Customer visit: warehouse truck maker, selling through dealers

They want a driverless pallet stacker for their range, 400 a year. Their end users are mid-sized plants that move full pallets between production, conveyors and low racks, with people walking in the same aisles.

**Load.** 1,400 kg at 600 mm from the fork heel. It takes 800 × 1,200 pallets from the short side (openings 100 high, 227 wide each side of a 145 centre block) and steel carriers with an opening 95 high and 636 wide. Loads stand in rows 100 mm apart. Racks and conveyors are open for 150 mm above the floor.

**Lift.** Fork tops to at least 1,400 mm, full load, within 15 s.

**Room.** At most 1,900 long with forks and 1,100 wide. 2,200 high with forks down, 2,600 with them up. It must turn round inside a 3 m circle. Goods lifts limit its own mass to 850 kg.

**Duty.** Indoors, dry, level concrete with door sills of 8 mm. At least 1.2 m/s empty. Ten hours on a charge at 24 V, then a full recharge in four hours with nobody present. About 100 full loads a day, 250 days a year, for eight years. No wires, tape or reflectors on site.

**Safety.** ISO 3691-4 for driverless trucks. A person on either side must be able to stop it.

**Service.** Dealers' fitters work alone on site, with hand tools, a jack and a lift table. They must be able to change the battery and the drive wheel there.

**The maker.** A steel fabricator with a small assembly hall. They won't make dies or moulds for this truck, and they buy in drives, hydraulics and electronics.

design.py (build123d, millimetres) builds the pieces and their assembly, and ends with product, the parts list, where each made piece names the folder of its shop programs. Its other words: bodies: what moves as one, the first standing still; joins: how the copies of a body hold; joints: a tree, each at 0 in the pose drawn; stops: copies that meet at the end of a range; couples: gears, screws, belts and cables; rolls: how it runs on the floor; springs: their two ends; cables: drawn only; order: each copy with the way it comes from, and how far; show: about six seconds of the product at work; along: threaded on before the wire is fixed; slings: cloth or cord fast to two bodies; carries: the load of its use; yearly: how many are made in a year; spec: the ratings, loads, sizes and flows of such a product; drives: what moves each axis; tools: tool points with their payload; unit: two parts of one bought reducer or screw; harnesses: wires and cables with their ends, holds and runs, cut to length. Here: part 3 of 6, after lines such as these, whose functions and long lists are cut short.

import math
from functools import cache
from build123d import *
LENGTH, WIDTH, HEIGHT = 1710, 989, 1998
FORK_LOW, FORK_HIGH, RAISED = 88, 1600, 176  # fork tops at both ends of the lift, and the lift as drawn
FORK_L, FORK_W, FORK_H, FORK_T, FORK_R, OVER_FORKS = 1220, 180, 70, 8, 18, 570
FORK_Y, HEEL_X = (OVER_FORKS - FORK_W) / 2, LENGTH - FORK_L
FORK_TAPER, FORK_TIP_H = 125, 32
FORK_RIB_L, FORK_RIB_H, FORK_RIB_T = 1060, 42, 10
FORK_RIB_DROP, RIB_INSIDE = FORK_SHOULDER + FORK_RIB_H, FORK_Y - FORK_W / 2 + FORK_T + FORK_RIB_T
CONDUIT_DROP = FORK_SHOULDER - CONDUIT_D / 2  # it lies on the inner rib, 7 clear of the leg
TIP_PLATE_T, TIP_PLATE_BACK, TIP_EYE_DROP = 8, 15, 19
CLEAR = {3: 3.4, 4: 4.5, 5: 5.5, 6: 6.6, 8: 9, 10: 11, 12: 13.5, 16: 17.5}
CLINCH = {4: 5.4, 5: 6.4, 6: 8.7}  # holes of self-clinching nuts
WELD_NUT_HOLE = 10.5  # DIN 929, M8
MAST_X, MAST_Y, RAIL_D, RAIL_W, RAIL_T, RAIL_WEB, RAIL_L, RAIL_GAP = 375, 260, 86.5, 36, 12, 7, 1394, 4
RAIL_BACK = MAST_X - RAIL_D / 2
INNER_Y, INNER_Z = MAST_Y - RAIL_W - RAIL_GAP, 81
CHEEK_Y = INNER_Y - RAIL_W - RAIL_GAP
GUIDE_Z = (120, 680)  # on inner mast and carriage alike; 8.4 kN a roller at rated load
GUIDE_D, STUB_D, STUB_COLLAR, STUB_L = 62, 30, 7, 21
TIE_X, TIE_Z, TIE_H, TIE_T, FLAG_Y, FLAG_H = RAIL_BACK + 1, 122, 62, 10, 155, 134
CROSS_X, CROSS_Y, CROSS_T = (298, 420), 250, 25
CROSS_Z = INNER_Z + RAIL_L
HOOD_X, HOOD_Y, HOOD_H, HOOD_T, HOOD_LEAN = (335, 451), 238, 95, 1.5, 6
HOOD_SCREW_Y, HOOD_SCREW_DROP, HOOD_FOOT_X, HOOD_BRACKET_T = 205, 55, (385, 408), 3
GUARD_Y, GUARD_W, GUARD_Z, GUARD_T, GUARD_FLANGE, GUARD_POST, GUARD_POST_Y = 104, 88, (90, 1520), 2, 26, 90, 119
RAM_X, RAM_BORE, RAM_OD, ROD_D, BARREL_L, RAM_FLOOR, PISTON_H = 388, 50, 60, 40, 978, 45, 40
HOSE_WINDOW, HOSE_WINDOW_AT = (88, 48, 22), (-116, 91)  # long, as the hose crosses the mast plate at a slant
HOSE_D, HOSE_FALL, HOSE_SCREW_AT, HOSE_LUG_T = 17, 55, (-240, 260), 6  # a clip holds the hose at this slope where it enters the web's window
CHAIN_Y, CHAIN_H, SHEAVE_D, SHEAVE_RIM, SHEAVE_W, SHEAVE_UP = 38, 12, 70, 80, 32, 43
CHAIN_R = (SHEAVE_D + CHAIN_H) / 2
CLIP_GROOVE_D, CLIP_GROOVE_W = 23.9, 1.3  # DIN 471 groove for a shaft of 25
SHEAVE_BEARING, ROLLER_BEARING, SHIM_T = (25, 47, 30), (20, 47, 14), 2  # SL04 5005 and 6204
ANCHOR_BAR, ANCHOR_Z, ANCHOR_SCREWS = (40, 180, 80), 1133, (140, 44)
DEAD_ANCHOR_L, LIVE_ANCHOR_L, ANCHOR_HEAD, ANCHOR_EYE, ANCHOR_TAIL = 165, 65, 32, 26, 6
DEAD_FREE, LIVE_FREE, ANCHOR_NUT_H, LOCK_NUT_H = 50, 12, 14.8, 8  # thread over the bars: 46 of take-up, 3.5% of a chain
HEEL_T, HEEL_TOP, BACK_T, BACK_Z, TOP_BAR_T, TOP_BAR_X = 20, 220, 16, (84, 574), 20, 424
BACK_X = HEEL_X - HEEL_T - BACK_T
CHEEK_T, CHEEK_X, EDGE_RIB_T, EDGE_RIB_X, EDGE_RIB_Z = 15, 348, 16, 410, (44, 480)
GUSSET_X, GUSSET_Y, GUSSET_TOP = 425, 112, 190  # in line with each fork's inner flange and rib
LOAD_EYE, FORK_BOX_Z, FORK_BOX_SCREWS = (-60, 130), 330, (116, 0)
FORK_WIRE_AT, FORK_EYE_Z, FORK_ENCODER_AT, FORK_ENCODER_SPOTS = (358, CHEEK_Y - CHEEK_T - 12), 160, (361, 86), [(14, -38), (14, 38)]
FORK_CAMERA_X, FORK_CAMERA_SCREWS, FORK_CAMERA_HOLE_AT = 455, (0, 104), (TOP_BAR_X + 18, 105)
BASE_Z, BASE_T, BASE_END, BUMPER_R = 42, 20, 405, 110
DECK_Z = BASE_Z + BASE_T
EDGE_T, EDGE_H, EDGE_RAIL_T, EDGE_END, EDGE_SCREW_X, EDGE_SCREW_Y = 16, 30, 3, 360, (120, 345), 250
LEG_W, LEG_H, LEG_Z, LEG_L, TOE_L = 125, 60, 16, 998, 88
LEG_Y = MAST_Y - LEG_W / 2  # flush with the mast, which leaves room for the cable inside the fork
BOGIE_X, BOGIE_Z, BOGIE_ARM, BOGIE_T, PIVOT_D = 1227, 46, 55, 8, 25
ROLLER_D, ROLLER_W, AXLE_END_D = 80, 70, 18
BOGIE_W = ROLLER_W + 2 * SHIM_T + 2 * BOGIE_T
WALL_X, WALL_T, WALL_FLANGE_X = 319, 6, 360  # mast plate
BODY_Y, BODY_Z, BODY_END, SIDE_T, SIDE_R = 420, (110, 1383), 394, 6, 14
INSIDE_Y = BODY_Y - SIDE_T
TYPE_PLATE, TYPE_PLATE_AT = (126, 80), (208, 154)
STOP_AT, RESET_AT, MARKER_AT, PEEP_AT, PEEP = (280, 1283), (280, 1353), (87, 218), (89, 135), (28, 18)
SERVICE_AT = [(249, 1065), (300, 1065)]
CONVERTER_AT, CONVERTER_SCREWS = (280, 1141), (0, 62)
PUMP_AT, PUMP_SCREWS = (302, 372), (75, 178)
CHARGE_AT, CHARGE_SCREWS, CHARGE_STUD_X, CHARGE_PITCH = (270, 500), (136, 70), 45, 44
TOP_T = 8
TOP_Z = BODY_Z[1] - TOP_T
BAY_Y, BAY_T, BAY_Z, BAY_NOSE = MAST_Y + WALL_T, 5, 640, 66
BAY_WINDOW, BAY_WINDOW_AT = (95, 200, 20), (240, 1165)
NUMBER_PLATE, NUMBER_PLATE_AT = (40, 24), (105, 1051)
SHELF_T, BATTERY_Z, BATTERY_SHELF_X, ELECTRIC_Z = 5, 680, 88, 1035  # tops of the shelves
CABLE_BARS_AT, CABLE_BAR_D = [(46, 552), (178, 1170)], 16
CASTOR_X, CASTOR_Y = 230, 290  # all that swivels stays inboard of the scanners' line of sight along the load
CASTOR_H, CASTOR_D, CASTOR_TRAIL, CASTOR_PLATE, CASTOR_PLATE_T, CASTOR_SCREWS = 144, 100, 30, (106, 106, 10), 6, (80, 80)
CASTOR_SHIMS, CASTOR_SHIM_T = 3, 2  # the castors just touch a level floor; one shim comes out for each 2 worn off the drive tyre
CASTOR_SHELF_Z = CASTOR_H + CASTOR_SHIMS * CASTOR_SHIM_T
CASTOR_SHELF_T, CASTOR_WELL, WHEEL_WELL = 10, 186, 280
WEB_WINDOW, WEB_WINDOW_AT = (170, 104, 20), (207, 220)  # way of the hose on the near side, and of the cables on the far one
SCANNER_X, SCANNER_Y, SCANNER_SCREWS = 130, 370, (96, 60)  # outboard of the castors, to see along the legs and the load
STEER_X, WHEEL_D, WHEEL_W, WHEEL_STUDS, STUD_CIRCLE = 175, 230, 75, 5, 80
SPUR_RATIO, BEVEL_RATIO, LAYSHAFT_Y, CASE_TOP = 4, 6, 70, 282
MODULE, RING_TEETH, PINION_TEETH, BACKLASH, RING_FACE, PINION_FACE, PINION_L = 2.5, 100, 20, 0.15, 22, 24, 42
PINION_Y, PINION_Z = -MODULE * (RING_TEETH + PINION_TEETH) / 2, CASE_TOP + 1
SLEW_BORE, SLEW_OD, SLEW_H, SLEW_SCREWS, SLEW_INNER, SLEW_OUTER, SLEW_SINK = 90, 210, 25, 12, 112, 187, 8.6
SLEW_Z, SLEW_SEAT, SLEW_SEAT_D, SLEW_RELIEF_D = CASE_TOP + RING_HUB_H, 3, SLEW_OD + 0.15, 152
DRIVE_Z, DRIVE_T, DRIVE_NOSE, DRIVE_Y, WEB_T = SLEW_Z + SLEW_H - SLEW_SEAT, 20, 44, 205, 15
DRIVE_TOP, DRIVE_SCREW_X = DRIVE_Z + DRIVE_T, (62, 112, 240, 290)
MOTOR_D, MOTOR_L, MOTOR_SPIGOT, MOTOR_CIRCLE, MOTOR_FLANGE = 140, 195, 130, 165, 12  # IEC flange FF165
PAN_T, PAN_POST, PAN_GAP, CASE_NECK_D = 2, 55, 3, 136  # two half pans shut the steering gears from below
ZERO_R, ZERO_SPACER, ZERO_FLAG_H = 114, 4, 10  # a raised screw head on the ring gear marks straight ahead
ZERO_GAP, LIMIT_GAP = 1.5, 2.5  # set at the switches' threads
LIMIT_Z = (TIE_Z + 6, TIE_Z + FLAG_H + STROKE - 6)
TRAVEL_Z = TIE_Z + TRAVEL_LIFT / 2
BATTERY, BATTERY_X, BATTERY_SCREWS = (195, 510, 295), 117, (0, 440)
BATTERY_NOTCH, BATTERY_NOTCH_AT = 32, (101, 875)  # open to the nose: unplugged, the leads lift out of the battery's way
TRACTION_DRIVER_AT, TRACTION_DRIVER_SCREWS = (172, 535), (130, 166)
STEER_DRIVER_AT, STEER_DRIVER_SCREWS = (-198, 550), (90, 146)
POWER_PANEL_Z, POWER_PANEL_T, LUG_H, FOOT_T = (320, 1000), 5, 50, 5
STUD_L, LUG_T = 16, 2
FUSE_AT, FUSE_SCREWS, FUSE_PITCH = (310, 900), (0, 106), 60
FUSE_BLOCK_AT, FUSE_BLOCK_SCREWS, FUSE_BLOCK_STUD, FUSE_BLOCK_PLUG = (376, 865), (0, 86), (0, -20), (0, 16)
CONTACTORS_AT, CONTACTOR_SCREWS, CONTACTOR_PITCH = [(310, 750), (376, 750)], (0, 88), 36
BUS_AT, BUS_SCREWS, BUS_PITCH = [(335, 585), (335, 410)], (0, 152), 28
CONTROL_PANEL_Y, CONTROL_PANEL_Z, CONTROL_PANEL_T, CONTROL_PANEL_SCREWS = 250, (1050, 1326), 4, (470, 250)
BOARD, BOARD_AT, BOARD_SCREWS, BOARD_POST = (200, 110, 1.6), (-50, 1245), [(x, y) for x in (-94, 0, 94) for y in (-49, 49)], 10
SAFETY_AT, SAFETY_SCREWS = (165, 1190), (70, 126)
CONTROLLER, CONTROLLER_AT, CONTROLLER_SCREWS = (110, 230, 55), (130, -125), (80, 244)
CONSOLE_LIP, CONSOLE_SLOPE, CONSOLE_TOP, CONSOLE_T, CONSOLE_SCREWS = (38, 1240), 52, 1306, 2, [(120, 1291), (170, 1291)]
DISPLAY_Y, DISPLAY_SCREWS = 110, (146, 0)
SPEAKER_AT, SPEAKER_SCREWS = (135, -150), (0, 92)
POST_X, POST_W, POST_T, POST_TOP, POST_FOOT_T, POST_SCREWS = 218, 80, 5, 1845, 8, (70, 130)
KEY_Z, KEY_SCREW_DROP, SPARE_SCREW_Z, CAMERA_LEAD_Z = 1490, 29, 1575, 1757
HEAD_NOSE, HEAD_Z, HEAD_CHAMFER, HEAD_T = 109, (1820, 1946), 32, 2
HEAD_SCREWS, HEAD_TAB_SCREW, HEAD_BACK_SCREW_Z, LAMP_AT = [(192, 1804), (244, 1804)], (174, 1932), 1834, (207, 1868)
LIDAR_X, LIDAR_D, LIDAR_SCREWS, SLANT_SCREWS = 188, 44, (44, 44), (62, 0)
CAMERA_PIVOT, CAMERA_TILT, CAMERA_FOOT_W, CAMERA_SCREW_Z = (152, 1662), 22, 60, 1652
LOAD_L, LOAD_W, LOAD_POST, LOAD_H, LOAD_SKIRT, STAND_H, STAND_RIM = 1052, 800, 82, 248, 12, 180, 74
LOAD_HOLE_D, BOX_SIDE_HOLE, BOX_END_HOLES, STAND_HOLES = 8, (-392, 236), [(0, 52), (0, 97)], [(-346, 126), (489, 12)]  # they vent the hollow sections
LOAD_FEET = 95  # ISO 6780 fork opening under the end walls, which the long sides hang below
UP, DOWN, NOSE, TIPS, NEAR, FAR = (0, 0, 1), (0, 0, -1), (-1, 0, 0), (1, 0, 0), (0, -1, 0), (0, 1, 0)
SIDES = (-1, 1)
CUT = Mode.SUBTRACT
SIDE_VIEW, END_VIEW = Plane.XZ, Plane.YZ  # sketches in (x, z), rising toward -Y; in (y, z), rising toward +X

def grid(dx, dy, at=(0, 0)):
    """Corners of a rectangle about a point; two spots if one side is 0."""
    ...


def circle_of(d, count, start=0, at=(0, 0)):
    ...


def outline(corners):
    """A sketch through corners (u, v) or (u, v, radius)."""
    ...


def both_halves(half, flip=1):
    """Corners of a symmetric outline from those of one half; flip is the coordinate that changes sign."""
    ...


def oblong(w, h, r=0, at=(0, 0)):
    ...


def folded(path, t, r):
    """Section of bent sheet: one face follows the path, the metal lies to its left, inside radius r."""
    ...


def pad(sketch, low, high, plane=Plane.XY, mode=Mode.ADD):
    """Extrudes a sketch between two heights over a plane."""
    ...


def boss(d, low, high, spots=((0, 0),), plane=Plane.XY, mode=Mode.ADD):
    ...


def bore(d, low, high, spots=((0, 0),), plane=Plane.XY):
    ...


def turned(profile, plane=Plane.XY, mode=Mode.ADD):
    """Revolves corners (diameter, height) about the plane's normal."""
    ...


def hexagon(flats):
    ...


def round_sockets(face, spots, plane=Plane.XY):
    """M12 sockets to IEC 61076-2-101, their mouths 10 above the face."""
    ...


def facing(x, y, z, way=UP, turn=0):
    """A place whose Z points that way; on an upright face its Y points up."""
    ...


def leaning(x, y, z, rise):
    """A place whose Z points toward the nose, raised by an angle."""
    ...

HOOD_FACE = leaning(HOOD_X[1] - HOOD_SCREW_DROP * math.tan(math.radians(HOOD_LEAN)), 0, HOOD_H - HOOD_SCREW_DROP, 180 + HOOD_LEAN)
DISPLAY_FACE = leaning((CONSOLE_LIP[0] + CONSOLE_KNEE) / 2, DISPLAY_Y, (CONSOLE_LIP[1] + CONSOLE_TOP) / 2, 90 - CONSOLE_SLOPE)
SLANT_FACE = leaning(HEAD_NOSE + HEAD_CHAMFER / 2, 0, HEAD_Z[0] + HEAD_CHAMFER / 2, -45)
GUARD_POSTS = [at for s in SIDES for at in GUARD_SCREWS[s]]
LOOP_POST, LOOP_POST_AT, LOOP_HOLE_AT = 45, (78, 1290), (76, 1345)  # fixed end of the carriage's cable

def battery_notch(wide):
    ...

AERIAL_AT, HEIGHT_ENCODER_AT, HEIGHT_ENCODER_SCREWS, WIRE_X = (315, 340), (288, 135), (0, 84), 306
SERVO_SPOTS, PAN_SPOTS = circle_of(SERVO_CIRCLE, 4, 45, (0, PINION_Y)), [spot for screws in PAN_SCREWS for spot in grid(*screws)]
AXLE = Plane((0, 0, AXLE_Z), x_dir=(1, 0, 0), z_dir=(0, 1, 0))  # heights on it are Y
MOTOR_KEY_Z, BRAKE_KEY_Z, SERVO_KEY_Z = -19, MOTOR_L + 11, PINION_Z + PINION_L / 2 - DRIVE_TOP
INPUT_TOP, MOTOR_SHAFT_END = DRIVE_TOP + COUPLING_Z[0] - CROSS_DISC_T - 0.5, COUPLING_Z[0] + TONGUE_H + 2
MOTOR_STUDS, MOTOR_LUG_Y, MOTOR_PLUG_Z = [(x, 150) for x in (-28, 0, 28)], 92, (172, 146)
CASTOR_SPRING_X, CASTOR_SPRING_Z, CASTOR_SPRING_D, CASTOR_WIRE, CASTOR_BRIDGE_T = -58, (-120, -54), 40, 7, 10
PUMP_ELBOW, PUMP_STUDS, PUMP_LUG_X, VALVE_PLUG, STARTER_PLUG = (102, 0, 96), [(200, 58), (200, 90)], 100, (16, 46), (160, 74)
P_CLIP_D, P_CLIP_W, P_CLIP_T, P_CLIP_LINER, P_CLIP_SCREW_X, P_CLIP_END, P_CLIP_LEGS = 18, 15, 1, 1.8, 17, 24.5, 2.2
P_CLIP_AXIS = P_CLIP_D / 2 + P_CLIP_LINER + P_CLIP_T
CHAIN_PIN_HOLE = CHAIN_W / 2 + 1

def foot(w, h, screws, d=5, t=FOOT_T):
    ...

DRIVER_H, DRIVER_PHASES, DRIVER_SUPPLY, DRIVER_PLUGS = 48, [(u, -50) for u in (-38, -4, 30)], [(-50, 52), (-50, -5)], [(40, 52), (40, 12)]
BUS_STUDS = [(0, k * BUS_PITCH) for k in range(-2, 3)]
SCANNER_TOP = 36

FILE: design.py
@cache
def make_safety_scanner():
    eye = BODY_Z[0] - CASTOR_SHELF_Z - CASTOR_SHELF_T
    with BuildPart() as scanner:  # hangs head down, and looks out between bumper and body
        foot(108, 86, SCANNER_SCREWS)
        pad(oblong(76, 80, 8), eye, SCANNER_TOP)
        turned([(0, eye), (74, eye), (62, eye - 42, 4), (0, eye - 42)])
        round_sockets(SCANNER_TOP, [(0, 0)])
    return scanner.part


LIDAR_BODY = 42


@cache
def make_navigation_lidar():
    top = HEIGHT - HEAD_Z[1] + HEAD_T
    with BuildPart() as lidar:
        pad(oblong(56, 56, 5), -LIDAR_BODY, 0)
        turned([(0, 0), (LIDAR_D, 0), (LIDAR_D, 18), (LIDAR_D - 3, 19), (LIDAR_D - 3, top - 11), (LIDAR_D, top - 10), (LIDAR_D, top, 2), (0, top)])
        bore(4, -8, 0, grid(*LIDAR_SCREWS))
    return lidar.part


SLANT_BODY = 30


@cache
def make_obstacle_lidar():
    with BuildPart() as lidar:
        pad(oblong(72, 30, 3), -SLANT_BODY, 0)
        pad(oblong(46, 22, 4), 0, 11)
        fillet(lidar.edges().group_by(Axis.Z)[-1], 3)
        bore(4, -8, 0, grid(*SLANT_SCREWS))
    return lidar.part


CAMERA_LEAD = (0, 50, 14)


@cache
def make_depth_camera():
    half = CAMERA_FOOT_W / 2
    with BuildPart() as camera:  # about its pivot, looking along Z
        pad(oblong(90, 26, 8, (0, 37)), -26, 58)
        pad(outline([(-10, -10, 6), (25, -10), (25, 10), (-10, 10, 6)]), -half, half, END_VIEW)
        bore(12, 56, 58, [(u, 37) for u in (-28, 0, 28)])  # lenses
        for s in SIDES:
            bore(5, s * half, s * (half - 10), plane=END_VIEW)
    return camera.part


@cache
def make_fork_camera():
    with BuildPart() as camera:
        foot(22, 116, FORK_CAMERA_SCREWS, 4, 2)
        pad(oblong(90, 20, 5, (0, 11)), -11, 13, END_VIEW)
        bore(10, 11, 13, grid(50, 0, (0, 11)), END_VIEW)  # lenses
    return camera.part


FORK_BOX_H, FORK_BOX_LOW, FORK_BOX_HIGH = 50, [(u, 15) for u in (-34, 0, 34)], [(u, 15) for u in (34, 0)]


@cache
def make_fork_box():
    with BuildPart() as box:
        foot(130, 30, FORK_BOX_SCREWS)
        pad(oblong(100, FORK_BOX_H, 4), 0, 28)
        round_sockets(FORK_BOX_H / 2, FORK_BOX_LOW, Plane(facing(0, 0, 0, NEAR)))
        round_sockets(FORK_BOX_H / 2, FORK_BOX_HIGH, Plane(facing(0, 0, 0, FAR)))
    return box.part


@cache
def make_barrel_sensor(length):
    """M12 x 1 barrel, its face at the origin."""
    with BuildPart() as sensor:
        turned([(0, 0), (10.5, 0), (12, 1), (12, length - 4), (9, length - 4), (9, length), (0, length)])
    return sensor.part


ENCODER_H = 44


@cache
def make_height_encoder():
    with BuildPart() as encoder:
        foot(40, 98, HEIGHT_ENCODER_SCREWS)
        pad(oblong(58, 68, 14), 0, ENCODER_H - 8)
        boss(10, 0, ENCODER_H, [(WIRE_X - HEIGHT_ENCODER_AT[0], 0)])
        round_sockets(0, [(-14, 0)], Plane(facing(0, 0, 0, DOWN)))
    return encoder.part


FORK_ENCODER, FORK_ENCODER_PLUG, FORK_ENCODER_NECK = (50, 60, 38), (20, 24), 36


@cache
def make_fork_encoder():
    (deep, wide, high), (x, y) = FORK_ENCODER, (a - b for a, b in zip(FORK_WIRE_AT, FORK_ENCODER_AT))
    with BuildPart() as encoder:
        pad(oblong(deep, wide + 30, 4), 0, FOOT_T)
        bore(CLEAR[5], 0, FOOT_T, FORK_ENCODER_SPOTS)
        pad(oblong(deep, wide, 6), 0, high)
        pad(oblong(12, y + 6, 3, (x, y / 2 + 3)), high - 18, high)  # the wire's pulley, out over the leg
        boss(18, -FORK_ENCODER_NECK, 0, [FORK_ENCODER_PLUG], END_VIEW)
        round_sockets(FORK_ENCODER_NECK, [(0, 0)], Plane(facing(0, *FORK_ENCODER_PLUG, NOSE)))
    return encoder.part


@cache
def make_display():
    with BuildPart() as display:
        foot(160, 62, DISPLAY_SCREWS, 4)
        pad(oblong(128, 48, 3), -18, 0)
        pad(oblong(120, 46, 2), FOOT_T - 1, FOOT_T, mode=CUT)
        round_sockets(18, [(0, 0)], Plane(facing(0, 0, 0, DOWN)))
    return display.part


@cache
def make_speaker():
    with BuildPart() as speaker:
        foot(30, 104, SPEAKER_SCREWS, 4)
        turned([(0, 0), (78, 0), (78, 14), (62, 20), (76, 30), (76, 42, 6), (40, 58, 10), (0, 58)])
        round_sockets(0, [(0, 0)], Plane(facing(0, 0, 0, DOWN)))
    return speaker.part


STEM_L, BUTTON_L, LAMP_L = 20, 34, 14


@cache
def make_aerial():
    with BuildPart() as aerial:
        turned([(0, -STEM_L), (12, -STEM_L), (12, 0), (40, 0), (36, 12, 5), (0, 12)])
    return aerial.part


@cache
def make_button_body(collar, high):
    """22 mm body with its contacts inside and an M12 socket behind."""
    with BuildPart() as body:
        turned([(12, -BUTTON_L), (20, -BUTTON_L), (20, -18), (22, -18), (22, 0), (collar, 0), (collar, 3), (30, high), (0, high), (0, -BUTTON_L),
            (8, -BUTTON_L), (8, 9 - BUTTON_L), (12, 9 - BUTTON_L)])
    return body.part


@cache
def make_stop_head():
    with BuildPart() as head:
        turned([(0, 8), (20, 8), (20, 17), (42, 17, 1.5), (42, 33, 9), (0, 33)])
    return head.part


@cache
def make_reset_cap():
    with BuildPart() as cap:
        turned([(0, 6), (24, 6), (24, 11, 2), (0, 11)])
    return cap.part


@cache
def make_status_lamp():
    with BuildPart() as lamp:
        turned([(0, -LAMP_L), (22, -LAMP_L), (22, 0), (58, 0), (58, 12, 7), (12, 14), (12, 11), (0, 11)])
        pad(oblong(7.6, 7.6), -LAMP_L, 6 - LAMP_L, mode=CUT)  # JST XH socket
    return lamp.part


@cache
def make_marker_lamp():
    with BuildPart() as lamp:
        pad(oblong(38, 26, 6), 0, 8)
        fillet(lamp.edges().group_by(Axis.Z)[-1], 3)
        boss(12, -STEM_L, 0)
    return lamp.part


@cache
def make_key_bezel():
    with BuildPart() as bezel:
        pad(oblong(14, 24, 6, (0, 4 - KEY_SCREW_DROP)), 0, 2)
        turned([(0, -STEM_L), (22, -STEM_L), (22, 0), (41, 0), (41, 6, 2), (31, 6), (31, 2), (0, 2)])
        bore(CLEAR[5], 0, 2, [(0, -KEY_SCREW_DROP)])
    return bezel.part


@cache
def make_key_barrel():
    with BuildPart() as barrel:
        boss(30.8, 2, 7)
        pad(oblong(2.5, 11), 3, 7, mode=CUT)
    return barrel.part


@cache
def make_service_socket():
    with BuildPart() as socket:  # with its dust cap on
        turned([(12, -STEM_L), (16, -STEM_L), (16, 0), (20, 0), (20, 9, 2), (0, 9), (0, -STEM_L), (8, -STEM_L), (8, 9 - STEM_L), (12, 9 - STEM_L)])
    return socket.part


@cache
def make_edge_trim(w, h, r, wall, rim):
    with BuildPart() as trim:
        pad(oblong(w + 2 * rim, h + 2 * rim, r + rim / 2), 0, 2)
        pad(oblong(w, h, r), -wall, 0)
        pad(oblong(w + 2, h + 2, r + 1), -wall - 1.5, -wall)
        pad(oblong(w - 4, h - 4, r - 2), -wall - 2, 2, mode=CUT)
    return trim.part


@cache
def make_grommet(hole, inside, wall):
    with BuildPart() as grommet:
        turned(both_halves([(inside, wall / 2 + 2), (hole + 2, wall / 2 + 2, 1), (hole + 2, wall / 2), (hole, wall / 2)]))
    return grommet.part


@cache
def make_battery_grommet():
    t = BAY_T / 2
    with BuildPart() as grommet:
        pad(battery_notch(BATTERY_NOTCH + 3), -t - 2, t + 2, SIDE_VIEW)
        pad(battery_notch(BATTERY_NOTCH + 4) - battery_notch(BATTERY_NOTCH), -t, t, SIDE_VIEW, CUT)
        pad(battery_notch(BATTERY_NOTCH - 6), -t - 2, t + 2, SIDE_VIEW, CUT)
    return grommet.part


CHARGE_SPOTS, CHARGE_LUG = grid(0, CHARGE_PITCH, (CHARGE_STUD_X, 0)), -18


@cache
def make_charging_plate():
    with BuildPart() as plate:
        foot(152, 88, CHARGE_SCREWS)
        boss(20, CHARGE_LUG + 4, 0, CHARGE_SPOTS)
        bore(8, CHARGE_LUG, FOOT_T, CHARGE_SPOTS)
    return plate.part


@cache
def make_charging_contact():
    with BuildPart() as contact:
        pad(oblong(120, 22, 4, (-CHARGE_STUD_X, 0)), FOOT_T, FOOT_T + 5)
        boss(8, CHARGE_LUG - STUD_L, FOOT_T)
        boss(18, CHARGE_LUG, CHARGE_LUG + 4)
    return contact.part


def bumper_band(inset, t, high, end=EDGE_END, mode=Mode.ADD):
    half = WIDTH / 2 - inset
    pad(folded([(end, half), (inset, half), (inset, -half), (end, -half)], t, BUMPER_R - inset - t), -high / 2, high / 2, mode=mode)


EDGE_FLOOR, EDGE_FOOT_T, EDGE_LIP_T, EDGE_FOOT_H, EDGE_NECK_H = EDGE_T - EDGE_RAIL_T, 2.5, 1.5, 28, 25  # the rubber's foot in the rail's C
EDGE_LIP = EDGE_FLOOR - EDGE_FOOT_T - EDGE_LIP_T


@cache
def make_edge_rail():
    with BuildPart() as rail:
        bumper_band(EDGE_LIP, EDGE_T - EDGE_LIP, EDGE_H + 2)
        bumper_band(EDGE_FLOOR - EDGE_FOOT_T, EDGE_FOOT_T, EDGE_FOOT_H, mode=CUT)
        bumper_band(EDGE_LIP - 1, EDGE_LIP_T + 2, EDGE_NECK_H, mode=CUT)
        bore(CLEAR[5], -WIDTH, WIDTH, [(x, 0) for x in EDGE_SCREW_X], SIDE_VIEW)
        bore(CLEAR[5], 0, EDGE_T, grid(2 * EDGE_SCREW_Y, 0), END_VIEW)
    return rail.part


@cache
def make_contact_edge():
    with BuildPart() as edge:  # unpierced: it clips into the rail once that is screwed on
        bumper_band(0, 5, EDGE_H - 12)
        bumper_band(4, EDGE_LIP - 4, EDGE_H)
        bumper_band(EDGE_LIP - 1, EDGE_LIP_T + 2, EDGE_NECK_H)
        bumper_band(EDGE_FLOOR - EDGE_FOOT_T, EDGE_FOOT_T, EDGE_FOOT_H)
        bumper_band(EDGE_FLOOR - 3, 4, 12, mode=CUT)  # groove over the screws' heads
    return edge.part


TIE_MOUNT_H, TIE_MOUNT_T = 4.5, 2


@cache
def make_tie_mount():
    with BuildPart() as mount:  # the tie goes under its hump
        pad(folded(both_halves([(-14, 0), (-7, 0), (-4, TIE_MOUNT_H - TIE_MOUNT_T)], 0), TIE_MOUNT_T, TIE_MOUNT_T), -5, 5, END_VIEW)
    return mount.part


TRACK_W, TRACK_H, TRACK_WALL, TRACK_PITCH, TRACK_LINKS, TRACK_END, TRACK_LUG = 16, 14, 2, 20, 50, 20, (-16, 4)  # energy chain
TRACK_X, TRACK_Y, TRACK_Z = WALL_X + WALL_T + LOOP_POST + TRACK_H / 2, (LOOP_POST_AT[0] + TRACK_LUG[0],
    CHEEK_Y - CHEEK_T - TRACK_H / 2), (LOOP_POST_AT[1], 515 + RAISED)


@cache
def make_energy_chain():
    (y0, y1), (z0, z1) = TRACK_Y, (z - TRACK_END / 2 for z in TRACK_Z)
    r = (y1 - y0) / 2
    low = (z0 + z1 + math.pi * r - TRACK_LINKS * TRACK_PITCH) / 2
    path = Wire([Edge.make_line((y0, z0), (y0, low)), Edge.make_three_point_arc((y0, low), (y0 + r, low - r), (y1, low)),
        Edge.make_line((y1, low), (y1, z1))])

    def band(t):
        return folded([(y0 - t / 2, z0), (y0 - t / 2, low - r - t / 2), (y1 + t / 2, low - r - t / 2), (y1 + t / 2, z1)], t, r - t / 2 - 0.1)

    with BuildPart() as chain:
        pad(band(TRACK_H - 1), -TRACK_W / 2, TRACK_W / 2, END_VIEW)
        pad(band(TRACK_H - 2 * TRACK_WALL), TRACK_WALL - TRACK_W / 2, TRACK_W / 2 - TRACK_WALL, END_VIEW, CUT)
        joints = [k / TRACK_LINKS for k in range(1, TRACK_LINKS)]
        with Locations(*[END_VIEW.location * Plane(path @ u, x_dir=path % u, z_dir=UP).location for u in joints]):
            Box(TRACK_PITCH / 2, 2 * TRACK_H, TRACK_W - 2 * TRACK_WALL, mode=CUT)
        bore(5, -TRACK_W, TRACK_W, [(y0, z0 - 5), (y1, z1 - 5)], END_VIEW)
    return chain.part


@cache
def make_chain_end(fixed):
    """Its lug lies on the post or on the cheek; the first link snaps over its pins."""
    (reach, t), half = TRACK_LUG, TRACK_END / 2
    lug, side = (END_VIEW.offset(-TRACK_H / 2), -1) if fixed else (SIDE_VIEW.offset(-TRACK_H / 2), 1)
    with BuildPart() as end:
        pad(oblong(TRACK_W, TRACK_H), -half, half)
        pad(oblong(TRACK_W - 2 * TRACK_WALL, TRACK_H - 2 * TRACK_WALL), -TRACK_END, 0)
        boss(5, -TRACK_W / 2 + 1.3, TRACK_W / 2 - 1.3, [(0, -half - 5)], END_VIEW)
        pad(outline(both_halves([(0, 7), (side * (reach - 7), 7, 5)])), 0, t, lug)
        bore(CLEAR[6], 0, t, [(side * reach, 0)], lug)
        bore(5.5, -TRACK_END, TRACK_END)  # strain relief
    return end.part


# ---------------------------------------------------------------- bought: fasteners
# Screws, set screws and standoffs go in with medium-strength threadlocker

@cache
def make_cap_screw(d, length):
    head, key = {3: (5.5, 2.5), 4: (7, 3), 5: (8.5, 4), 6: (10, 5), 8: (13, 6), 10: (16, 8), 12: (18, 10)}[d]
    with BuildPart() as screw:
        turned([(0, -length), (d - 1, -length), (d, 0.5 - length), (d, 0), (head, 0), (head, 0.9 * d), (head - 0.2 * d, d), (0, d)])
        pad(hexagon(key), 0.45 * d, d, mode=CUT)
    return screw.part


@cache
def make_button_screw(d, length):
    head, key = {4: (7.6, 2.5), 5: (9.5, 3), 6: (10.5, 4), 8: (14, 5)}[d]
    with BuildPart() as screw:
        turned([(0, -length), (d - 1, -length), (d, 0.5 - length), (d, 0), (head, 0), (head, 0.12 * d), (0.8 * head, 0.36 * d),
            (0.48 * head, 0.55 * d), (0, 0.55 * d)])
        pad(hexagon(key), 0.2 * d, d, mode=CUT)
    return screw.part


@cache
def make_set_screw(d, length):
    with BuildPart() as screw:
        turned([(0, -length), (d - 1.2, -length), (d, 0.6 - length), (d, 0), (0, 0)])
        pad(hexagon(d / 2), -0.5 * d, 0, mode=CUT)
    return screw.part


@cache
def make_grease_nipple():
    with BuildPart() as nipple:
        turned([(0, -5), (6, -5), (6, 3), (4.5, 4), (4.5, 5.5), (6.5, 7.5, 1), (4, 10), (0, 10)])
        pad(hexagon(7), 0, 3)
        bore(2, -5, 8)
    return nipple.part


@cache
def make_dowel(d, length):
    with BuildPart() as dowel:
        boss(d + 0.015, 0, length)  # m6
        chamfer(dowel.edges().filter_by(GeomType.CIRCLE), d / 10)
        bore(6, 0, 10)  # puller thread, by which it is drawn for a change of rollers
    return dowel.part


@cache
def make_nut(d, flats, high, flange=0):
    with BuildPart() as nut:
        pad(hexagon(flats), 0, high)
        if flange:
            boss(flange, 0, 2)
        bore(d, 0, high)
    return nut.part


CLINCH_BODY = {4: (7.8, 3), 5: (8.8, 3), 6: (11, 4)}


@cache
def make_clinch_nut(d):
    across, high = CLINCH_BODY[d]
    with BuildPart() as nut:
        turned([(d, -2), (CLINCH[d] + 0.04, -2), (CLINCH[d] + 0.04, 0), (across, 0), (across, high), (d, high)])
    return nut.part


@cache
def make_weld_nut():
    with BuildPart() as nut:
        pad(hexagon(14), 0, 5.6)
        boss(WELD_NUT_HOLE - 0.1, -0.9, 0)
        bore(8, -0.9, 5.6)
    return nut.part


@cache
def make_standoff(d, flats, length, stud):
    with BuildPart() as standoff:
        pad(hexagon(flats), 0, length)
        boss(d, -stud, 0)
        bore(d, length - 2 * d, length)
    return standoff.part


@cache
def make_circlip():
    with BuildPart() as clip:
        boss(28.7, 0, 1.2, [(0, 0.6)])
        boss(5, 0, 1.2, grid(8.6, 0, (0, -13.4)))
        bore(CLIP_GROOVE_D, 0, 1.2)
        bore(2, 0, 1.2, grid(8.6, 0, (0, -13.7)))
        pad(oblong(4.2, 20, 0, (0, -10)), 0, 1.2, mode=CUT)
    return clip.part


# ---------------------------------------------------------------- the load

def load_posts(low, high):
    for at in grid(LOAD_L - LOAD_POST, LOAD_W - LOAD_POST):
        pad(oblong(LOAD_POST, LOAD_POST, 3, at), low, high)


@cache
def make_load_box():
    with BuildPart() as box:
        pad(oblong(LOAD_L, LOAD_W, 3), -LOAD_SKIRT, LOAD_H)
        pad(oblong(LOAD_L, LOAD_W - 60), -LOAD_SKIRT, 0, mode=CUT)
        pad(oblong(LOAD_L - 60, LOAD_W - 60), 0, LOAD_H - 4, mode=CUT)
        load_posts(-LOAD_FEET, LOAD_H)
        bore(LOAD_HOLE_D, LOAD_W / 2 - 20, LOAD_W / 2, [BOX_SIDE_HOLE], SIDE_VIEW)
        bore(LOAD_HOLE_D, LOAD_L / 2 - 20, LOAD_L / 2, BOX_END_HOLES, END_VIEW)
    return box.part


@cache
def make_load_stand():
    with BuildPart() as stand:
        pad(oblong(LOAD_L - 6, LOAD_W - 6), STAND_H - STAND_RIM, STAND_H)
        pad(oblong(LOAD_L - 80, LOAD_W - 80), 0, STAND_H - 4, mode=CUT)
        load_posts(0, STAND_H)
        bore(LOAD_HOLE_D, LOAD_W / 2 - 20, LOAD_W / 2, STAND_HOLES, SIDE_VIEW)
    return stand.part


# ---------------------------------------------------------------- places

def on(place, spots=((0, 0),), z=0):
    return [place * Pos(u, v, z) for u, v in spots]


def behind(place, depth):
    """Turned over, on the back of a panel."""
    return place * Pos(0, 0, -depth) * Rot(180, 0, 0)


def outside(at, side):
    return facing(at[0], side * BODY_Y, at[1], (0, side, 0))


RAM_UP = RAISED / 2
CROSS_TOP, CHAIN_BAR_TOP, FORK_TOP = CROSS_Z + RAM_UP + CROSS_T, BACK_Z[1] + TOP_BAR_T + RAISED, FORK_LOW + RAISED
SHEAVE_Z, GUARD_X, TIP_X = CROSS_TOP + SHEAVE_UP, WALL_X + WALL_T + GUARD_POST, LENGTH - TIP_PLATE_BACK
DEAD_ANCHOR_Z, LIVE_ANCHOR_Z = ANCHOR_Z + ANCHOR_BAR[2] / 2 + DEAD_FREE, CHAIN_BAR_TOP + LIVE_FREE
ON_ANCHORS = [Pos(RAM_X + k * CHAIN_R, s * CHAIN_Y, z) * Rot(0, 0, 90 - 90 * s) for k, z in ((-1, DEAD_ANCHOR_Z), (1, LIVE_ANCHOR_Z)) for s in SIDES]

OVER_BARS = [p * Pos(0, 0, -free) for p, free in zip(ON_ANCHORS, [DEAD_FREE] * 2 + [LIVE_FREE] * 2)]
UNDER_BARS = [behind(p, bar) for p, bar in zip(OVER_BARS, [ANCHOR_BAR[2]] * 2 + [TOP_BAR_T] * 2)]
HOME, ON_DRIVE, ON_BRAKE, ON_SERVO = Pos(0, 0, 0), Pos(STEER_X, 0, DRIVE_TOP), Pos(STEER_X, 0, DRIVE_TOP + MOTOR_L), Pos(STEER_X, PINION_Y, DRIVE_TOP)
ON_FLOOR, ON_AXLE, MESH = Pos(STEER_X, 0, 0), Pos(STEER_X, 0, 0) * AXLE.location, Rot(0, 0, 180 / PINION_TEETH)
ON_PUMP, ON_CONVERTER, ON_CHARGER = facing(PUMP_AT[0], -INSIDE_Y, PUMP_AT[1], FAR), facing(CONVERTER_AT[0], -INSIDE_Y, CONVERTER_AT[1],
    FAR), outside(CHARGE_AT, 1)
ON_TRACTION_DRIVER, ON_STEER_DRIVER, ON_FUSE, ON_FUSE_BLOCK = (facing(WALL_X, *at, NOSE) for at in (TRACTION_DRIVER_AT, STEER_DRIVER_AT, FUSE_AT, FUSE_BLOCK_AT))
ON_CONTACTORS, ON_BUS_BARS = ([facing(WALL_X, *at, NOSE) for at in pair] for pair in (CONTACTORS_AT, BUS_AT))
PANEL_X = WALL_X - CONTROL_PANEL_T
ON_BOARD, ON_SAFETY, ON_CONTROLLER = facing(PANEL_X - BOARD_POST, *BOARD_AT, NOSE), facing(PANEL_X, *SAFETY_AT, NOSE), Pos(*CONTROLLER_AT, ELECTRIC_Z)
ON_BATTERY, ON_SPEAKER, ON_ENCODER = Pos(BATTERY_X, 0, BATTERY_Z), Pos(*SPEAKER_AT, CONSOLE_TOP), Pos(*HEIGHT_ENCODER_AT, BODY_Z[1])
ON_LIDAR, ON_SLANT, ON_CAMERA = Pos(LIDAR_X, 0, HEAD_Z[1] - HEAD_T), SLANT_FACE * Pos(0, 0, -HEAD_T), leaning(CAMERA_PIVOT[0], 0, CAMERA_PIVOT[1],
    -CAMERA_TILT)
ON_FORK_BOX, ON_FORK_CAMERA, ON_KEY = facing(BACK_X, 0, FORK_BOX_Z + RAISED, NOSE), Pos(FORK_CAMERA_X, 0, CHAIN_BAR_TOP), facing(POST_X, -POST_W / 2,
    KEY_Z, NEAR)
ON_SCANNERS = [Pos(SCANNER_X, s * SCANNER_Y, CASTOR_SHELF_Z + CASTOR_SHELF_T) for s in SIDES]
HOSE_LUG_X = PUMP_AT[0] - PUMP_ELBOW[0] + P_CLIP_AXIS
ON_HOSE_CLIP = facing(HOSE_LUG_X, *HOSE_SCREW_AT, NOSE, HOSE_FALL - 90) * Pos(-P_CLIP_SCREW_X, 0, 0)
ON_FORK_ENCODER = Pos(*FORK_ENCODER_AT, DECK_Z)
ON_CASTORS = [Pos(CASTOR_X, s * CASTOR_Y, CASTOR_H) for s in SIDES]
ON_AERIALS = [Pos(AERIAL_AT[0], s * AERIAL_AT[1], BODY_Z[1]) for s in SIDES]
ON_LAMPS = [facing(LAMP_AT[0], s * (POST_W / 2 + HEAD_T), LAMP_AT[1], (0, s, 0)) for s in SIDES]
ON_ROLLERS = [facing(BOGIE_X + k * BOGIE_ARM, s * LEG_Y, ROLLER_D / 2, FAR) for s in SIDES for k in SIDES]
ON_SHEAVES = [facing(RAM_X, s * CHAIN_Y, SHEAVE_Z, (0, s, 0)) for s in SIDES]
ON_STUBS = [facing(MAST_X, s * y, z + up, (0, s, 0)) for y, up in ((INNER_Y, RAM_UP), (CHEEK_Y, RAISED)) for s in SIDES for z in GUIDE_Z]
ON_FORKS = [Pos(HEEL_X, s * FORK_Y, FORK_TOP) for s in SIDES]
ON_RIBS = [p * Pos(0, k * (FORK_W / 2 - FORK_T - FORK_RIB_T / 2), -FORK_RIB_DROP) for p in ON_FORKS for k in SIDES]
SWITCH_L, EYE_L = 56, 46
ON_ZERO = Pos(STEER_X, ZERO_R, CASE_TOP + RING_FACE)
ON_SWITCHES = [facing(TIE_X - LIMIT_GAP, FLAG_Y, z, NOSE) for z in LIMIT_Z] + [ON_ZERO * Pos(0, 0, ZERO_FLAG_H + ZERO_GAP)]
ON_TRAVEL_SWITCH = facing(TIE_X - LIMIT_GAP, FLAG_Y, TRAVEL_Z, NOSE)
ON_EYES = [facing(TIP_X + TIP_PLATE_T + 2, s * FORK_Y, FORK_TOP - TIP_EYE_DROP, NOSE)
for s in SIDES] + [facing(HEEL_X - 2, LOAD_EYE[0], LOAD_EYE[1] + RAISED, NOSE)]
ROLLER_SEATS = [p * Rot(turn, 0, 0) * Pos(0, 0, ROLLER_W / 2 - ROLLER_BEARING[2]) for p in ON_ROLLERS for turn in (180, 0)]
SHEAVE_SEATS = [p * Pos(0, 0, SHEAVE_W / 2 - SHEAVE_BEARING[2]) for p in ON_SHEAVES]
BAY_OUTSIDE = BAY_Y + BAY_T
MOUNTS = {  # cable tie saddles and what they are welded to
    **{f"near {k}": ("Bay wall-1", facing(x, -BAY_OUTSIDE, z, NEAR, turn))
        for k, (x, z, turn) in enumerate(((240, 1020, 0), (170, 890, -45), (85, 800, -35), (46, 590, 0)), 1)},
    **{f"far {k}": ("Bay wall-2", facing(x, BAY_OUTSIDE, z, FAR)) for k, (x, z) in enumerate(((240, 1020), (195, 830), (195, 670)), 1)},
    "edge lead": ("Drive web-1", facing(62, -DRIVE_Y, 220, NEAR)),
    "limit lead": ("Drive web-2", facing(195, DRIVE_Y, 302, FAR)),
    "low leads": ("Drive web-2", facing(195, DRIVE_Y - WEB_T, 145, NEAR)),
    "fused leads": ("Bay wall-2", facing(140, BAY_OUTSIDE, 700, FAR)),
    **{f"converter {k}": ("Near side plate-1", facing(198, -INSIDE_Y, z, FAR)) for k, z in enumerate((780, 1020), 1)},
    **{f"return {k}": ("Far side plate-1", facing(180, INSIDE_Y, z, NEAR)) for k, z in enumerate((760, 480), 1)},
    "post": ("Post-1", facing(POST_X + POST_W / 2 - POST_T, 0, 1780, NOSE)),
    "cheek": ("Carriage cheek-2", facing(BACK_X - 12, CHEEK_Y - CHEEK_T, TRACK_Z[1], NEAR)),
    **{f"{side} fork lead": ("Carriage plate-1", facing(BACK_X, s * 135, GUSSET_TOP - 30 + RAISED, NOSE)) for side, s in (("near", -1), ("far", 1))},
}
PUMP_FACE, MOTOR_FACE = ON_PUMP * END_VIEW.location, ON_DRIVE * facing(0, 0, 0, FAR)
ON_STUDS = [  # on top of as many cable lugs as the stud carries
    *[p * Pos(*spot, LUG_H + k * LUG_T) for p, lugs in zip(ON_BUS_BARS, ((0, 0, 1, 1, 1), (1, 2, 1, 1, 1))) for k, spot in zip(lugs, BUS_STUDS)],
    *[p * Pos(*spot, LUG_H + k * LUG_T) for p in ON_CONTACTORS for k, spot in enumerate(grid(0, CONTACTOR_PITCH), 1)],
    *on(ON_FUSE_BLOCK, [FUSE_BLOCK_STUD], LUG_H + LUG_T),
    *on(ON_FUSE, grid(0, FUSE_PITCH), LUG_H + LUG_T), *on(ON_TRACTION_DRIVER, DRIVER_PHASES + DRIVER_SUPPLY, DRIVER_H + 8 + LUG_T),
    *on(PUMP_FACE, PUMP_STUDS, PUMP_LUG_X + LUG_T),
]
ON_CHARGE_STUDS = [behind(p, LUG_T - CHARGE_LUG) for p in on(ON_CHARGER, CHARGE_SPOTS)]
ON_PHASE_STUDS = on(MOTOR_FACE, MOTOR_STUDS, MOTOR_LUG_Y + LUG_T)

PLACES = {
    "Base plate": [Pos(0, 0, BASE_Z)],
    "Leg": [Pos(RAIL_BACK, s * LEG_Y, LEG_Z) for s in SIDES],
    "Leg toe": [Pos(RAIL_BACK + LEG_L, s * LEG_Y, LEG_Z) for s in SIDES],
    "Mast rail": [Pos(MAST_X, s * y, z) * Rot(0, 0, 90 + 90 * s) for y, z in ((MAST_Y, LEG_Z + LEG_H), (INNER_Y, INNER_Z + RAM_UP)) for s in SIDES],
    "Mast plate": [HOME],
    "Near side plate": [HOME],
    "Far side plate": [HOME],
    "Nose wall": [Pos(0, 0, BODY_Z[0])],
    "Drive web": [Pos(0, s * (DRIVE_Y - WEB_T / 2), DECK_Z) for s in SIDES],
    "Castor shelf": [Pos(0, 0, CASTOR_SHELF_Z + CASTOR_SHELF_T / 2) * Rot(turn, 0, 0) for turn in (180, 0)],
    "Bay wall": [Pos(0, s * (BAY_Y + BAY_T / 2), 0) for s in SIDES],
    "Battery shelf": [Pos(0, 0, BATTERY_Z)],
    "Electrical shelf": [Pos(0, 0, ELECTRIC_Z)],
    "Power panel": [Pos(WALL_X, 0, 0)],
    "Top plate": [Pos(0, 0, TOP_Z)],
    "Cable bar": [facing(x, 0, z, FAR) for x, z in CABLE_BARS_AT],
    "Type plate": [outside(TYPE_PLATE_AT, -1)],
    "Number plate": [facing(NUMBER_PLATE_AT[0], -BAY_OUTSIDE, NUMBER_PLATE_AT[1], NEAR)],
    "Control panel": [Pos(WALL_X, 0, 0)],
    "Distribution board": [ON_BOARD],
    "Controller guard": [HOME],
    "Console": [HOME],
    "Castor shim": [p * Pos(0, 0, k * CASTOR_SHIM_T) for k in reversed(range(CASTOR_SHIMS)) for p in ON_CASTORS],
    "Bogie plate": [facing(BOGIE_X, s * LEG_Y + k * (BOGIE_W - BOGIE_T) / 2, BOGIE_Z, FAR) for s in SIDES for k in SIDES],
    "Roller axle": ON_ROLLERS,
    "Bogie pivot": [facing(BOGIE_X, s * LEG_Y, BOGIE_Z, FAR) for s in SIDES],
    "Drive plate": [Pos(STEER_X, 0, DRIVE_Z)],
    "Gear guard": [HOME],
    "Gear pan": [Pos(STEER_X, 0, DRIVE_Z - PAN_POST - PAN_T / 2) * Rot(turn, 0, 0) for turn in (180, 0)],
    "Ring gear": [Pos(STEER_X, 0, CASE_TOP)],
    "Steering pinion": [Pos(STEER_X, PINION_Y, PINION_Z) * MESH],
    "Roller stub": ON_STUBS,
    "Mast tie": [Pos(TIE_X, 0, TIE_Z + RAM_UP)],
    "Crosshead": [Pos(0, 0, CROSS_Z + RAM_UP)],
    "Sheave block": [Pos(RAM_X, 0, CROSS_TOP)],
    "Sheave pin": [facing(RAM_X, 0, SHEAVE_Z, FAR)],
    "Sheave": ON_SHEAVES,
    "Anchor bar": [Pos(WALL_X + WALL_T, 0, ANCHOR_Z)],
    "Mast hood": [Pos(0, 0, CROSS_TOP)],
    "Hood bracket": [Pos(0, s * HOOD_SCREW_Y, CROSS_TOP) for s in SIDES],
    "Vented guard": [Pos(GUARD_X, -GUARD_Y, 0)],
    "Plain guard": [Pos(GUARD_X, GUARD_Y, 0)],
    "Fork": ON_FORKS,
    "Fork weld": ON_FORKS,
    "Fork nose": [Pos(LENGTH - FORK_TAPER, s * FORK_Y, FORK_TOP) for s in SIDES],
    "Fork rib": ON_RIBS,
    "Rib weld": [p * Pos(0, 0, FORK_RIB_H / 2) * Rot(turn, 0, 0) for p in ON_RIBS for turn in (180, 0)],
    "Fork conduit": [Pos(HEEL_X - HEEL_T + 1, s * RIB_INSIDE, FORK_TOP - CONDUIT_DROP) * Rot(90 - 90 * s, 0, 0) for s in SIDES],
    "Tip plate": [Pos(TIP_X, s * FORK_Y, FORK_TOP) for s in SIDES],
    "Heel bar": [Pos(HEEL_X, 0, RAISED)],
    "Carriage plate": [Pos(BACK_X, 0, RAISED)],
    "Carriage cheek": [Pos(0, s * (CHEEK_Y - CHEEK_T / 2), RAISED) for s in SIDES],
    "Carriage rib": [Pos(0, s * (OVER_FORKS - EDGE_RIB_T) / 2, RAISED) for s in SIDES],
    "Heel gusset": [Pos(0, s * GUSSET_Y, RAISED) for s in SIDES],
    "Chain bar": [Pos(0, 0, BACK_Z[1] + RAISED)],
    "Post": [Pos(POST_X, 0, 0)],
    "Post foot": [Pos(POST_X, 0, BODY_Z[1])],
    "Head shell": [HOME],
    "Head cover": [Pos(0, s * (POST_W + HEAD_T) / 2, 0) for s in SIDES],
    "Camera bracket": [HOME],
    "Gear case": [ON_FLOOR],
    "Wheel hub": [ON_FLOOR],
    "Layshaft": [Pos(STEER_X, LAYSHAFT_Y, 0)],
    "Input pinion": [ON_FLOOR],
    "Coupling cross": [Pos(STEER_X, 0, INPUT_TOP)],
    "Coupling hub": [ON_DRIVE],
    "Hub bearing": [ON_AXLE * Pos(0, 0, y) for y in (9, 87)],
    "Hub seal": [ON_AXLE * Pos(0, 0, -1)],
    "Layshaft bearing": [Pos(STEER_X, LAYSHAFT_Y, z) for z in (200, 228)],
    "Input bearing": [Pos(STEER_X, 0, z) for z in (267, 283)],
    "Wheel rim": [ON_FLOOR],
    "Drive tyre": [ON_FLOOR],
    "Wheel nut": [behind(p, 24) for p in on(ON_AXLE, circle_of(STUD_CIRCLE, WHEEL_STUDS))],
    "Slewing outer ring": [Pos(STEER_X, 0, SLEW_Z)],
    "Slewing inner ring": [Pos(STEER_X, 0, SLEW_Z)],
    "Traction stator": [ON_DRIVE],
    "Traction rotor": [ON_DRIVE],
    "Brake body": [ON_BRAKE],
    "Brake armature": [ON_BRAKE],
    "Brake disc": [ON_BRAKE],
    "Steering motor": [ON_SERVO],
    "Steering shaft": [ON_SERVO * MESH],
    "Key": [ON_DRIVE * Pos(0, 0, MOTOR_KEY_Z), ON_DRIVE * Pos(0, 0, BRAKE_KEY_Z)],
    "Pinion key": [ON_SERVO * MESH * Pos(0, 0, SERVO_KEY_Z)],
    "Castor plate": ON_CASTORS,
    "Castor fork": ON_CASTORS,
    "Castor arm": ON_CASTORS,
    "Castor spring": [p * Pos(CASTOR_SPRING_X, 0, CASTOR_SPRING_Z[0]) for p in ON_CASTORS],
    "Castor wheel": [facing(CASTOR_X + CASTOR_TRAIL, s * CASTOR_Y, CASTOR_D / 2, FAR) for s in SIDES],
    "Roller core": ON_ROLLERS,
    "Roller tyre": ON_ROLLERS,
    "Roller bearing inner ring": ROLLER_SEATS,
    "Roller bearing outer ring": ROLLER_SEATS,
    "Roller shim": [p * Pos(0, 0, ROLLER_BEARING[2]) for p in ROLLER_SEATS],
    "Bogie bush": [facing(BOGIE_X, s * LEG_Y + k * BOGIE_W / 2, BOGIE_Z, (0, k, 0)) for s in SIDES for k in SIDES],
    "Sheave bearing inner ring": SHEAVE_SEATS,
    "Sheave bearing outer ring": SHEAVE_SEATS,
    "Sheave shim": [p * Pos(0, 0, -k * SHIM_T) for p in SHEAVE_SEATS for k in (2, 1)],
    "Circlip": [p * Pos(0, 0, SHEAVE_W / 2) for p in ON_SHEAVES],
    "Guide hub": ON_STUBS,
    "Guide roller": ON_STUBS,
    "Guide shim": [p * Pos(0, 0, STUB_COLLAR) for p in ON_STUBS],
    "Ram barrel": [Pos(RAM_X, 0, DECK_Z)],
    "Ram rod": [Pos(RAM_X, 0, DECK_Z + RAM_FLOOR + RAM_UP)],
    "Pump manifold": [ON_PUMP],
    "Pump motor": [ON_PUMP],
    "Oil tank": [ON_PUMP],
    "Hose lug": [Pos(HOSE_LUG_X, 0, 0)],
    "Hose clip": [ON_HOSE_CLIP],
    "Hose clip liner": [ON_HOSE_CLIP],
    "Hose clip screw": [ON_HOSE_CLIP * Pos(P_CLIP_SCREW_X, 0, P_CLIP_LEGS)],
    "Mast chain anchor": ON_ANCHORS[:2],
    "Carriage chain anchor": ON_ANCHORS[2:],
    "Anchor nut": UNDER_BARS,
    "Anchor lock nut": OVER_BARS + [p * Pos(0, 0, ANCHOR_NUT_H) for p in UNDER_BARS],
    "Anchor spring pin": [p * Pos(0, 0, ANCHOR_TAIL - length) * Rot(0, 0, -90) for p, length in zip(ON_ANCHORS, [DEAD_ANCHOR_L] * 2 + [LIVE_ANCHOR_L] * 2)],
    "Leaf chain end": [p * Pos(0, 0, ANCHOR_EYE) for p in ON_ANCHORS],
    "Chain pin": [p * facing(0, 0, ANCHOR_EYE, FAR) for p in ON_ANCHORS],
    "Chain spring pin": [p * facing(0, -CHAIN_PIN_HOLE, ANCHOR_EYE, FAR, turn) for p, turn in zip(ON_ANCHORS, (180, 0) * 2)],
    "Battery": [ON_BATTERY],
    "Traction driver": [ON_TRACTION_DRIVER],
    "Steering driver": [ON_STEER_DRIVER],
    "Main fuse": [ON_FUSE],
    "Contactor": ON_CONTACTORS,
    "Bus bar": ON_BUS_BARS,
    "Fuse block": [ON_FUSE_BLOCK],
    "Terminal nut": ON_STUDS,
    "Charging nut": ON_CHARGE_STUDS,
    "Phase nut": ON_PHASE_STUDS,
    "Terminal cap": ON_STUDS + ON_CHARGE_STUDS,
    "Phase cap": ON_PHASE_STUDS,
    "Converter": [ON_CONVERTER],
    "Controller": [ON_CONTROLLER],
    "Safety controller": [ON_SAFETY],
    "Safety scanner": ON_SCANNERS,
    "Navigation lidar": [ON_LIDAR],
    "Obstacle lidar": [ON_SLANT],
    "Depth camera": [ON_CAMERA],
    "Fork camera": [ON_FORK_CAMERA],
    "Fork box": [ON_FORK_BOX],
    "Proximity switch": ON_SWITCHES,
    "Travel height switch": [ON_TRAVEL_SWITCH],
    "Photo sensor": ON_EYES,
    "Sensor nut": [facing(WALL_X, FLAG_Y, z, NOSE) for z in LIMIT_Z] + [Pos(STEER_X, ZERO_R, DRIVE_TOP)]
        + [p * Pos(0, 0, z) for p, z in zip(ON_EYES, (10, 10, HEEL_T - 2))] + [facing(WALL_X, FLAG_Y, TRAVEL_Z, NOSE)],
    "Height encoder": [ON_ENCODER],
    "Fork encoder": [ON_FORK_ENCODER],
    "Wire eye": [facing(WIRE_X, HEIGHT_ENCODER_AT[1], CROSS_Z + RAM_UP, DOWN), facing(FORK_WIRE_AT[0], CHEEK_Y - CHEEK_T, FORK_EYE_Z + RAISED, NEAR)],
    "Display": [DISPLAY_FACE],
    "Speaker": [ON_SPEAKER],
    "Aerial": ON_AERIALS,
    "Marker lamp": [outside(MARKER_AT, s) for s in SIDES],
    "Stem nut": [behind(p, TOP_T) for p in ON_AERIALS] + [behind(outside(MARKER_AT, s), SIDE_T) for s in SIDES],
    "Stop button body": [outside(STOP_AT, s) for s in SIDES],
    "Stop button head": [outside(STOP_AT, s) for s in SIDES],
    "Reset button body": [outside(RESET_AT, s) for s in SIDES],
    "Reset button cap": [outside(RESET_AT, s) for s in SIDES],
    "Status lamp": ON_LAMPS,
    "Panel nut": [behind(outside(at, s), SIDE_T) for at in (STOP_AT, RESET_AT) for s in SIDES] + [behind(p, HEAD_T) for p in ON_LAMPS],
    "Key bezel": [ON_KEY],
    "Key barrel": [ON_KEY],
    "Service socket": [outside(at, -1) for at in SERVICE_AT],
    "Socket nut": [behind(outside(at, -1), SIDE_T) for at in SERVICE_AT],
    "Window trim": [facing(BAY_WINDOW_AT[0], s * BAY_OUTSIDE, BAY_WINDOW_AT[1], (0, s, 0)) for s in SIDES],
    "Web trim": [facing(WEB_WINDOW_AT[0], s * (DRIVE_Y - WEB_T), WEB_WINDOW_AT[1], (0, -s, 0)) for s in SIDES],
    "Hose trim": [facing(WALL_X, *HOSE_WINDOW_AT, NOSE)],
    "Peep frame": [outside(PEEP_AT, s) for s in SIDES],
    "Loop grommet": [facing(WALL_X + WALL_T / 2, *LOOP_HOLE_AT, NOSE)],
    "Battery grommet": [Pos(0, s * (BAY_Y + BAY_T / 2), 0) for s in SIDES],
    "Post grommet": [facing(POST_X - (POST_W - POST_T) / 2, 0, CAMERA_LEAD_Z, NOSE)],
    "Camera grommet": [Pos(*FORK_CAMERA_HOLE_AT, CHAIN_BAR_TOP - TOP_BAR_T / 2)],
    "Tie mount": [place for _, place in MOUNTS.values()],
    "Charging plate": [ON_CHARGER],
    "Charging contact": on(ON_CHARGER, CHARGE_SPOTS),
    "Edge rail": [Pos(0, 0, BASE_Z + BASE_T / 2)],
    "Contact edge": [Pos(0, 0, BASE_Z + BASE_T / 2)],
    "Battery nut": [behind(p, SHELF_T) for p in on(ON_BATTERY, grid(*BATTERY_SCREWS, (-13, 0)))],
    "Hood nut": [behind(p, HOOD_T + HOOD_BRACKET_T) for p in on(Pos(0, 0, CROSS_TOP) * HOOD_FACE, grid(2 * HOOD_SCREW_Y, 0))],
    "Console nut": [facing(x, s * (BAY_Y - CONSOLE_T), z, (0, -s, 0)) for x, z in CONSOLE_SCREWS for s in SIDES],
    "Head nut": [facing(HEAD_TAB_SCREW[0], s * (POST_W / 2 - HEAD_T), HEAD_TAB_SCREW[1], (0, -s, 0)) for s in SIDES],
    "Display nut": [behind(p, CONSOLE_T) for p in on(DISPLAY_FACE, grid(*DISPLAY_SCREWS))],
    "Speaker nut": [behind(p, CONSOLE_T) for p in on(ON_SPEAKER, grid(*SPEAKER_SCREWS))],
    "Guard post": [facing(WALL_X + WALL_T, *at, TIPS) for at in GUARD_POSTS],
    "Pan post": [behind(p, DRIVE_T) for p in on(ON_DRIVE, PAN_SPOTS)],
    "Loop post": [facing(WALL_X + WALL_T, *LOOP_POST_AT, TIPS)],
    "Energy chain": [Pos(TRACK_X, 0, 0)],
    "Fixed cable clamp": [Pos(TRACK_X, TRACK_Y[0], TRACK_Z[0])],
    "Moving cable clamp": [Pos(TRACK_X, TRACK_Y[1], TRACK_Z[1])],
    "Cable clamp screw": [facing(TRACK_X - 3, *LOOP_POST_AT, TIPS), facing(TRACK_X + TRACK_LUG[0], TRACK_Y[1] + 3, TRACK_Z[1], NEAR)],
    "Board post": on(ON_BOARD, BOARD_SCREWS, -BOARD_POST),
    "Slewing outer screw": [behind(p, 0) for p in on(ON_FLOOR, circle_of(SLEW_OUTER, SLEW_SCREWS), SLEW_Z + SLEW_SINK)],
    "Slewing inner screw": on(ON_FLOOR, circle_of(SLEW_INNER, SLEW_SCREWS), SLEW_Z + SLEW_H - SLEW_SINK),
    "Zero spacer": [ON_ZERO],
    "Zero flag screw": [ON_ZERO * Pos(0, 0, ZERO_SPACER)],
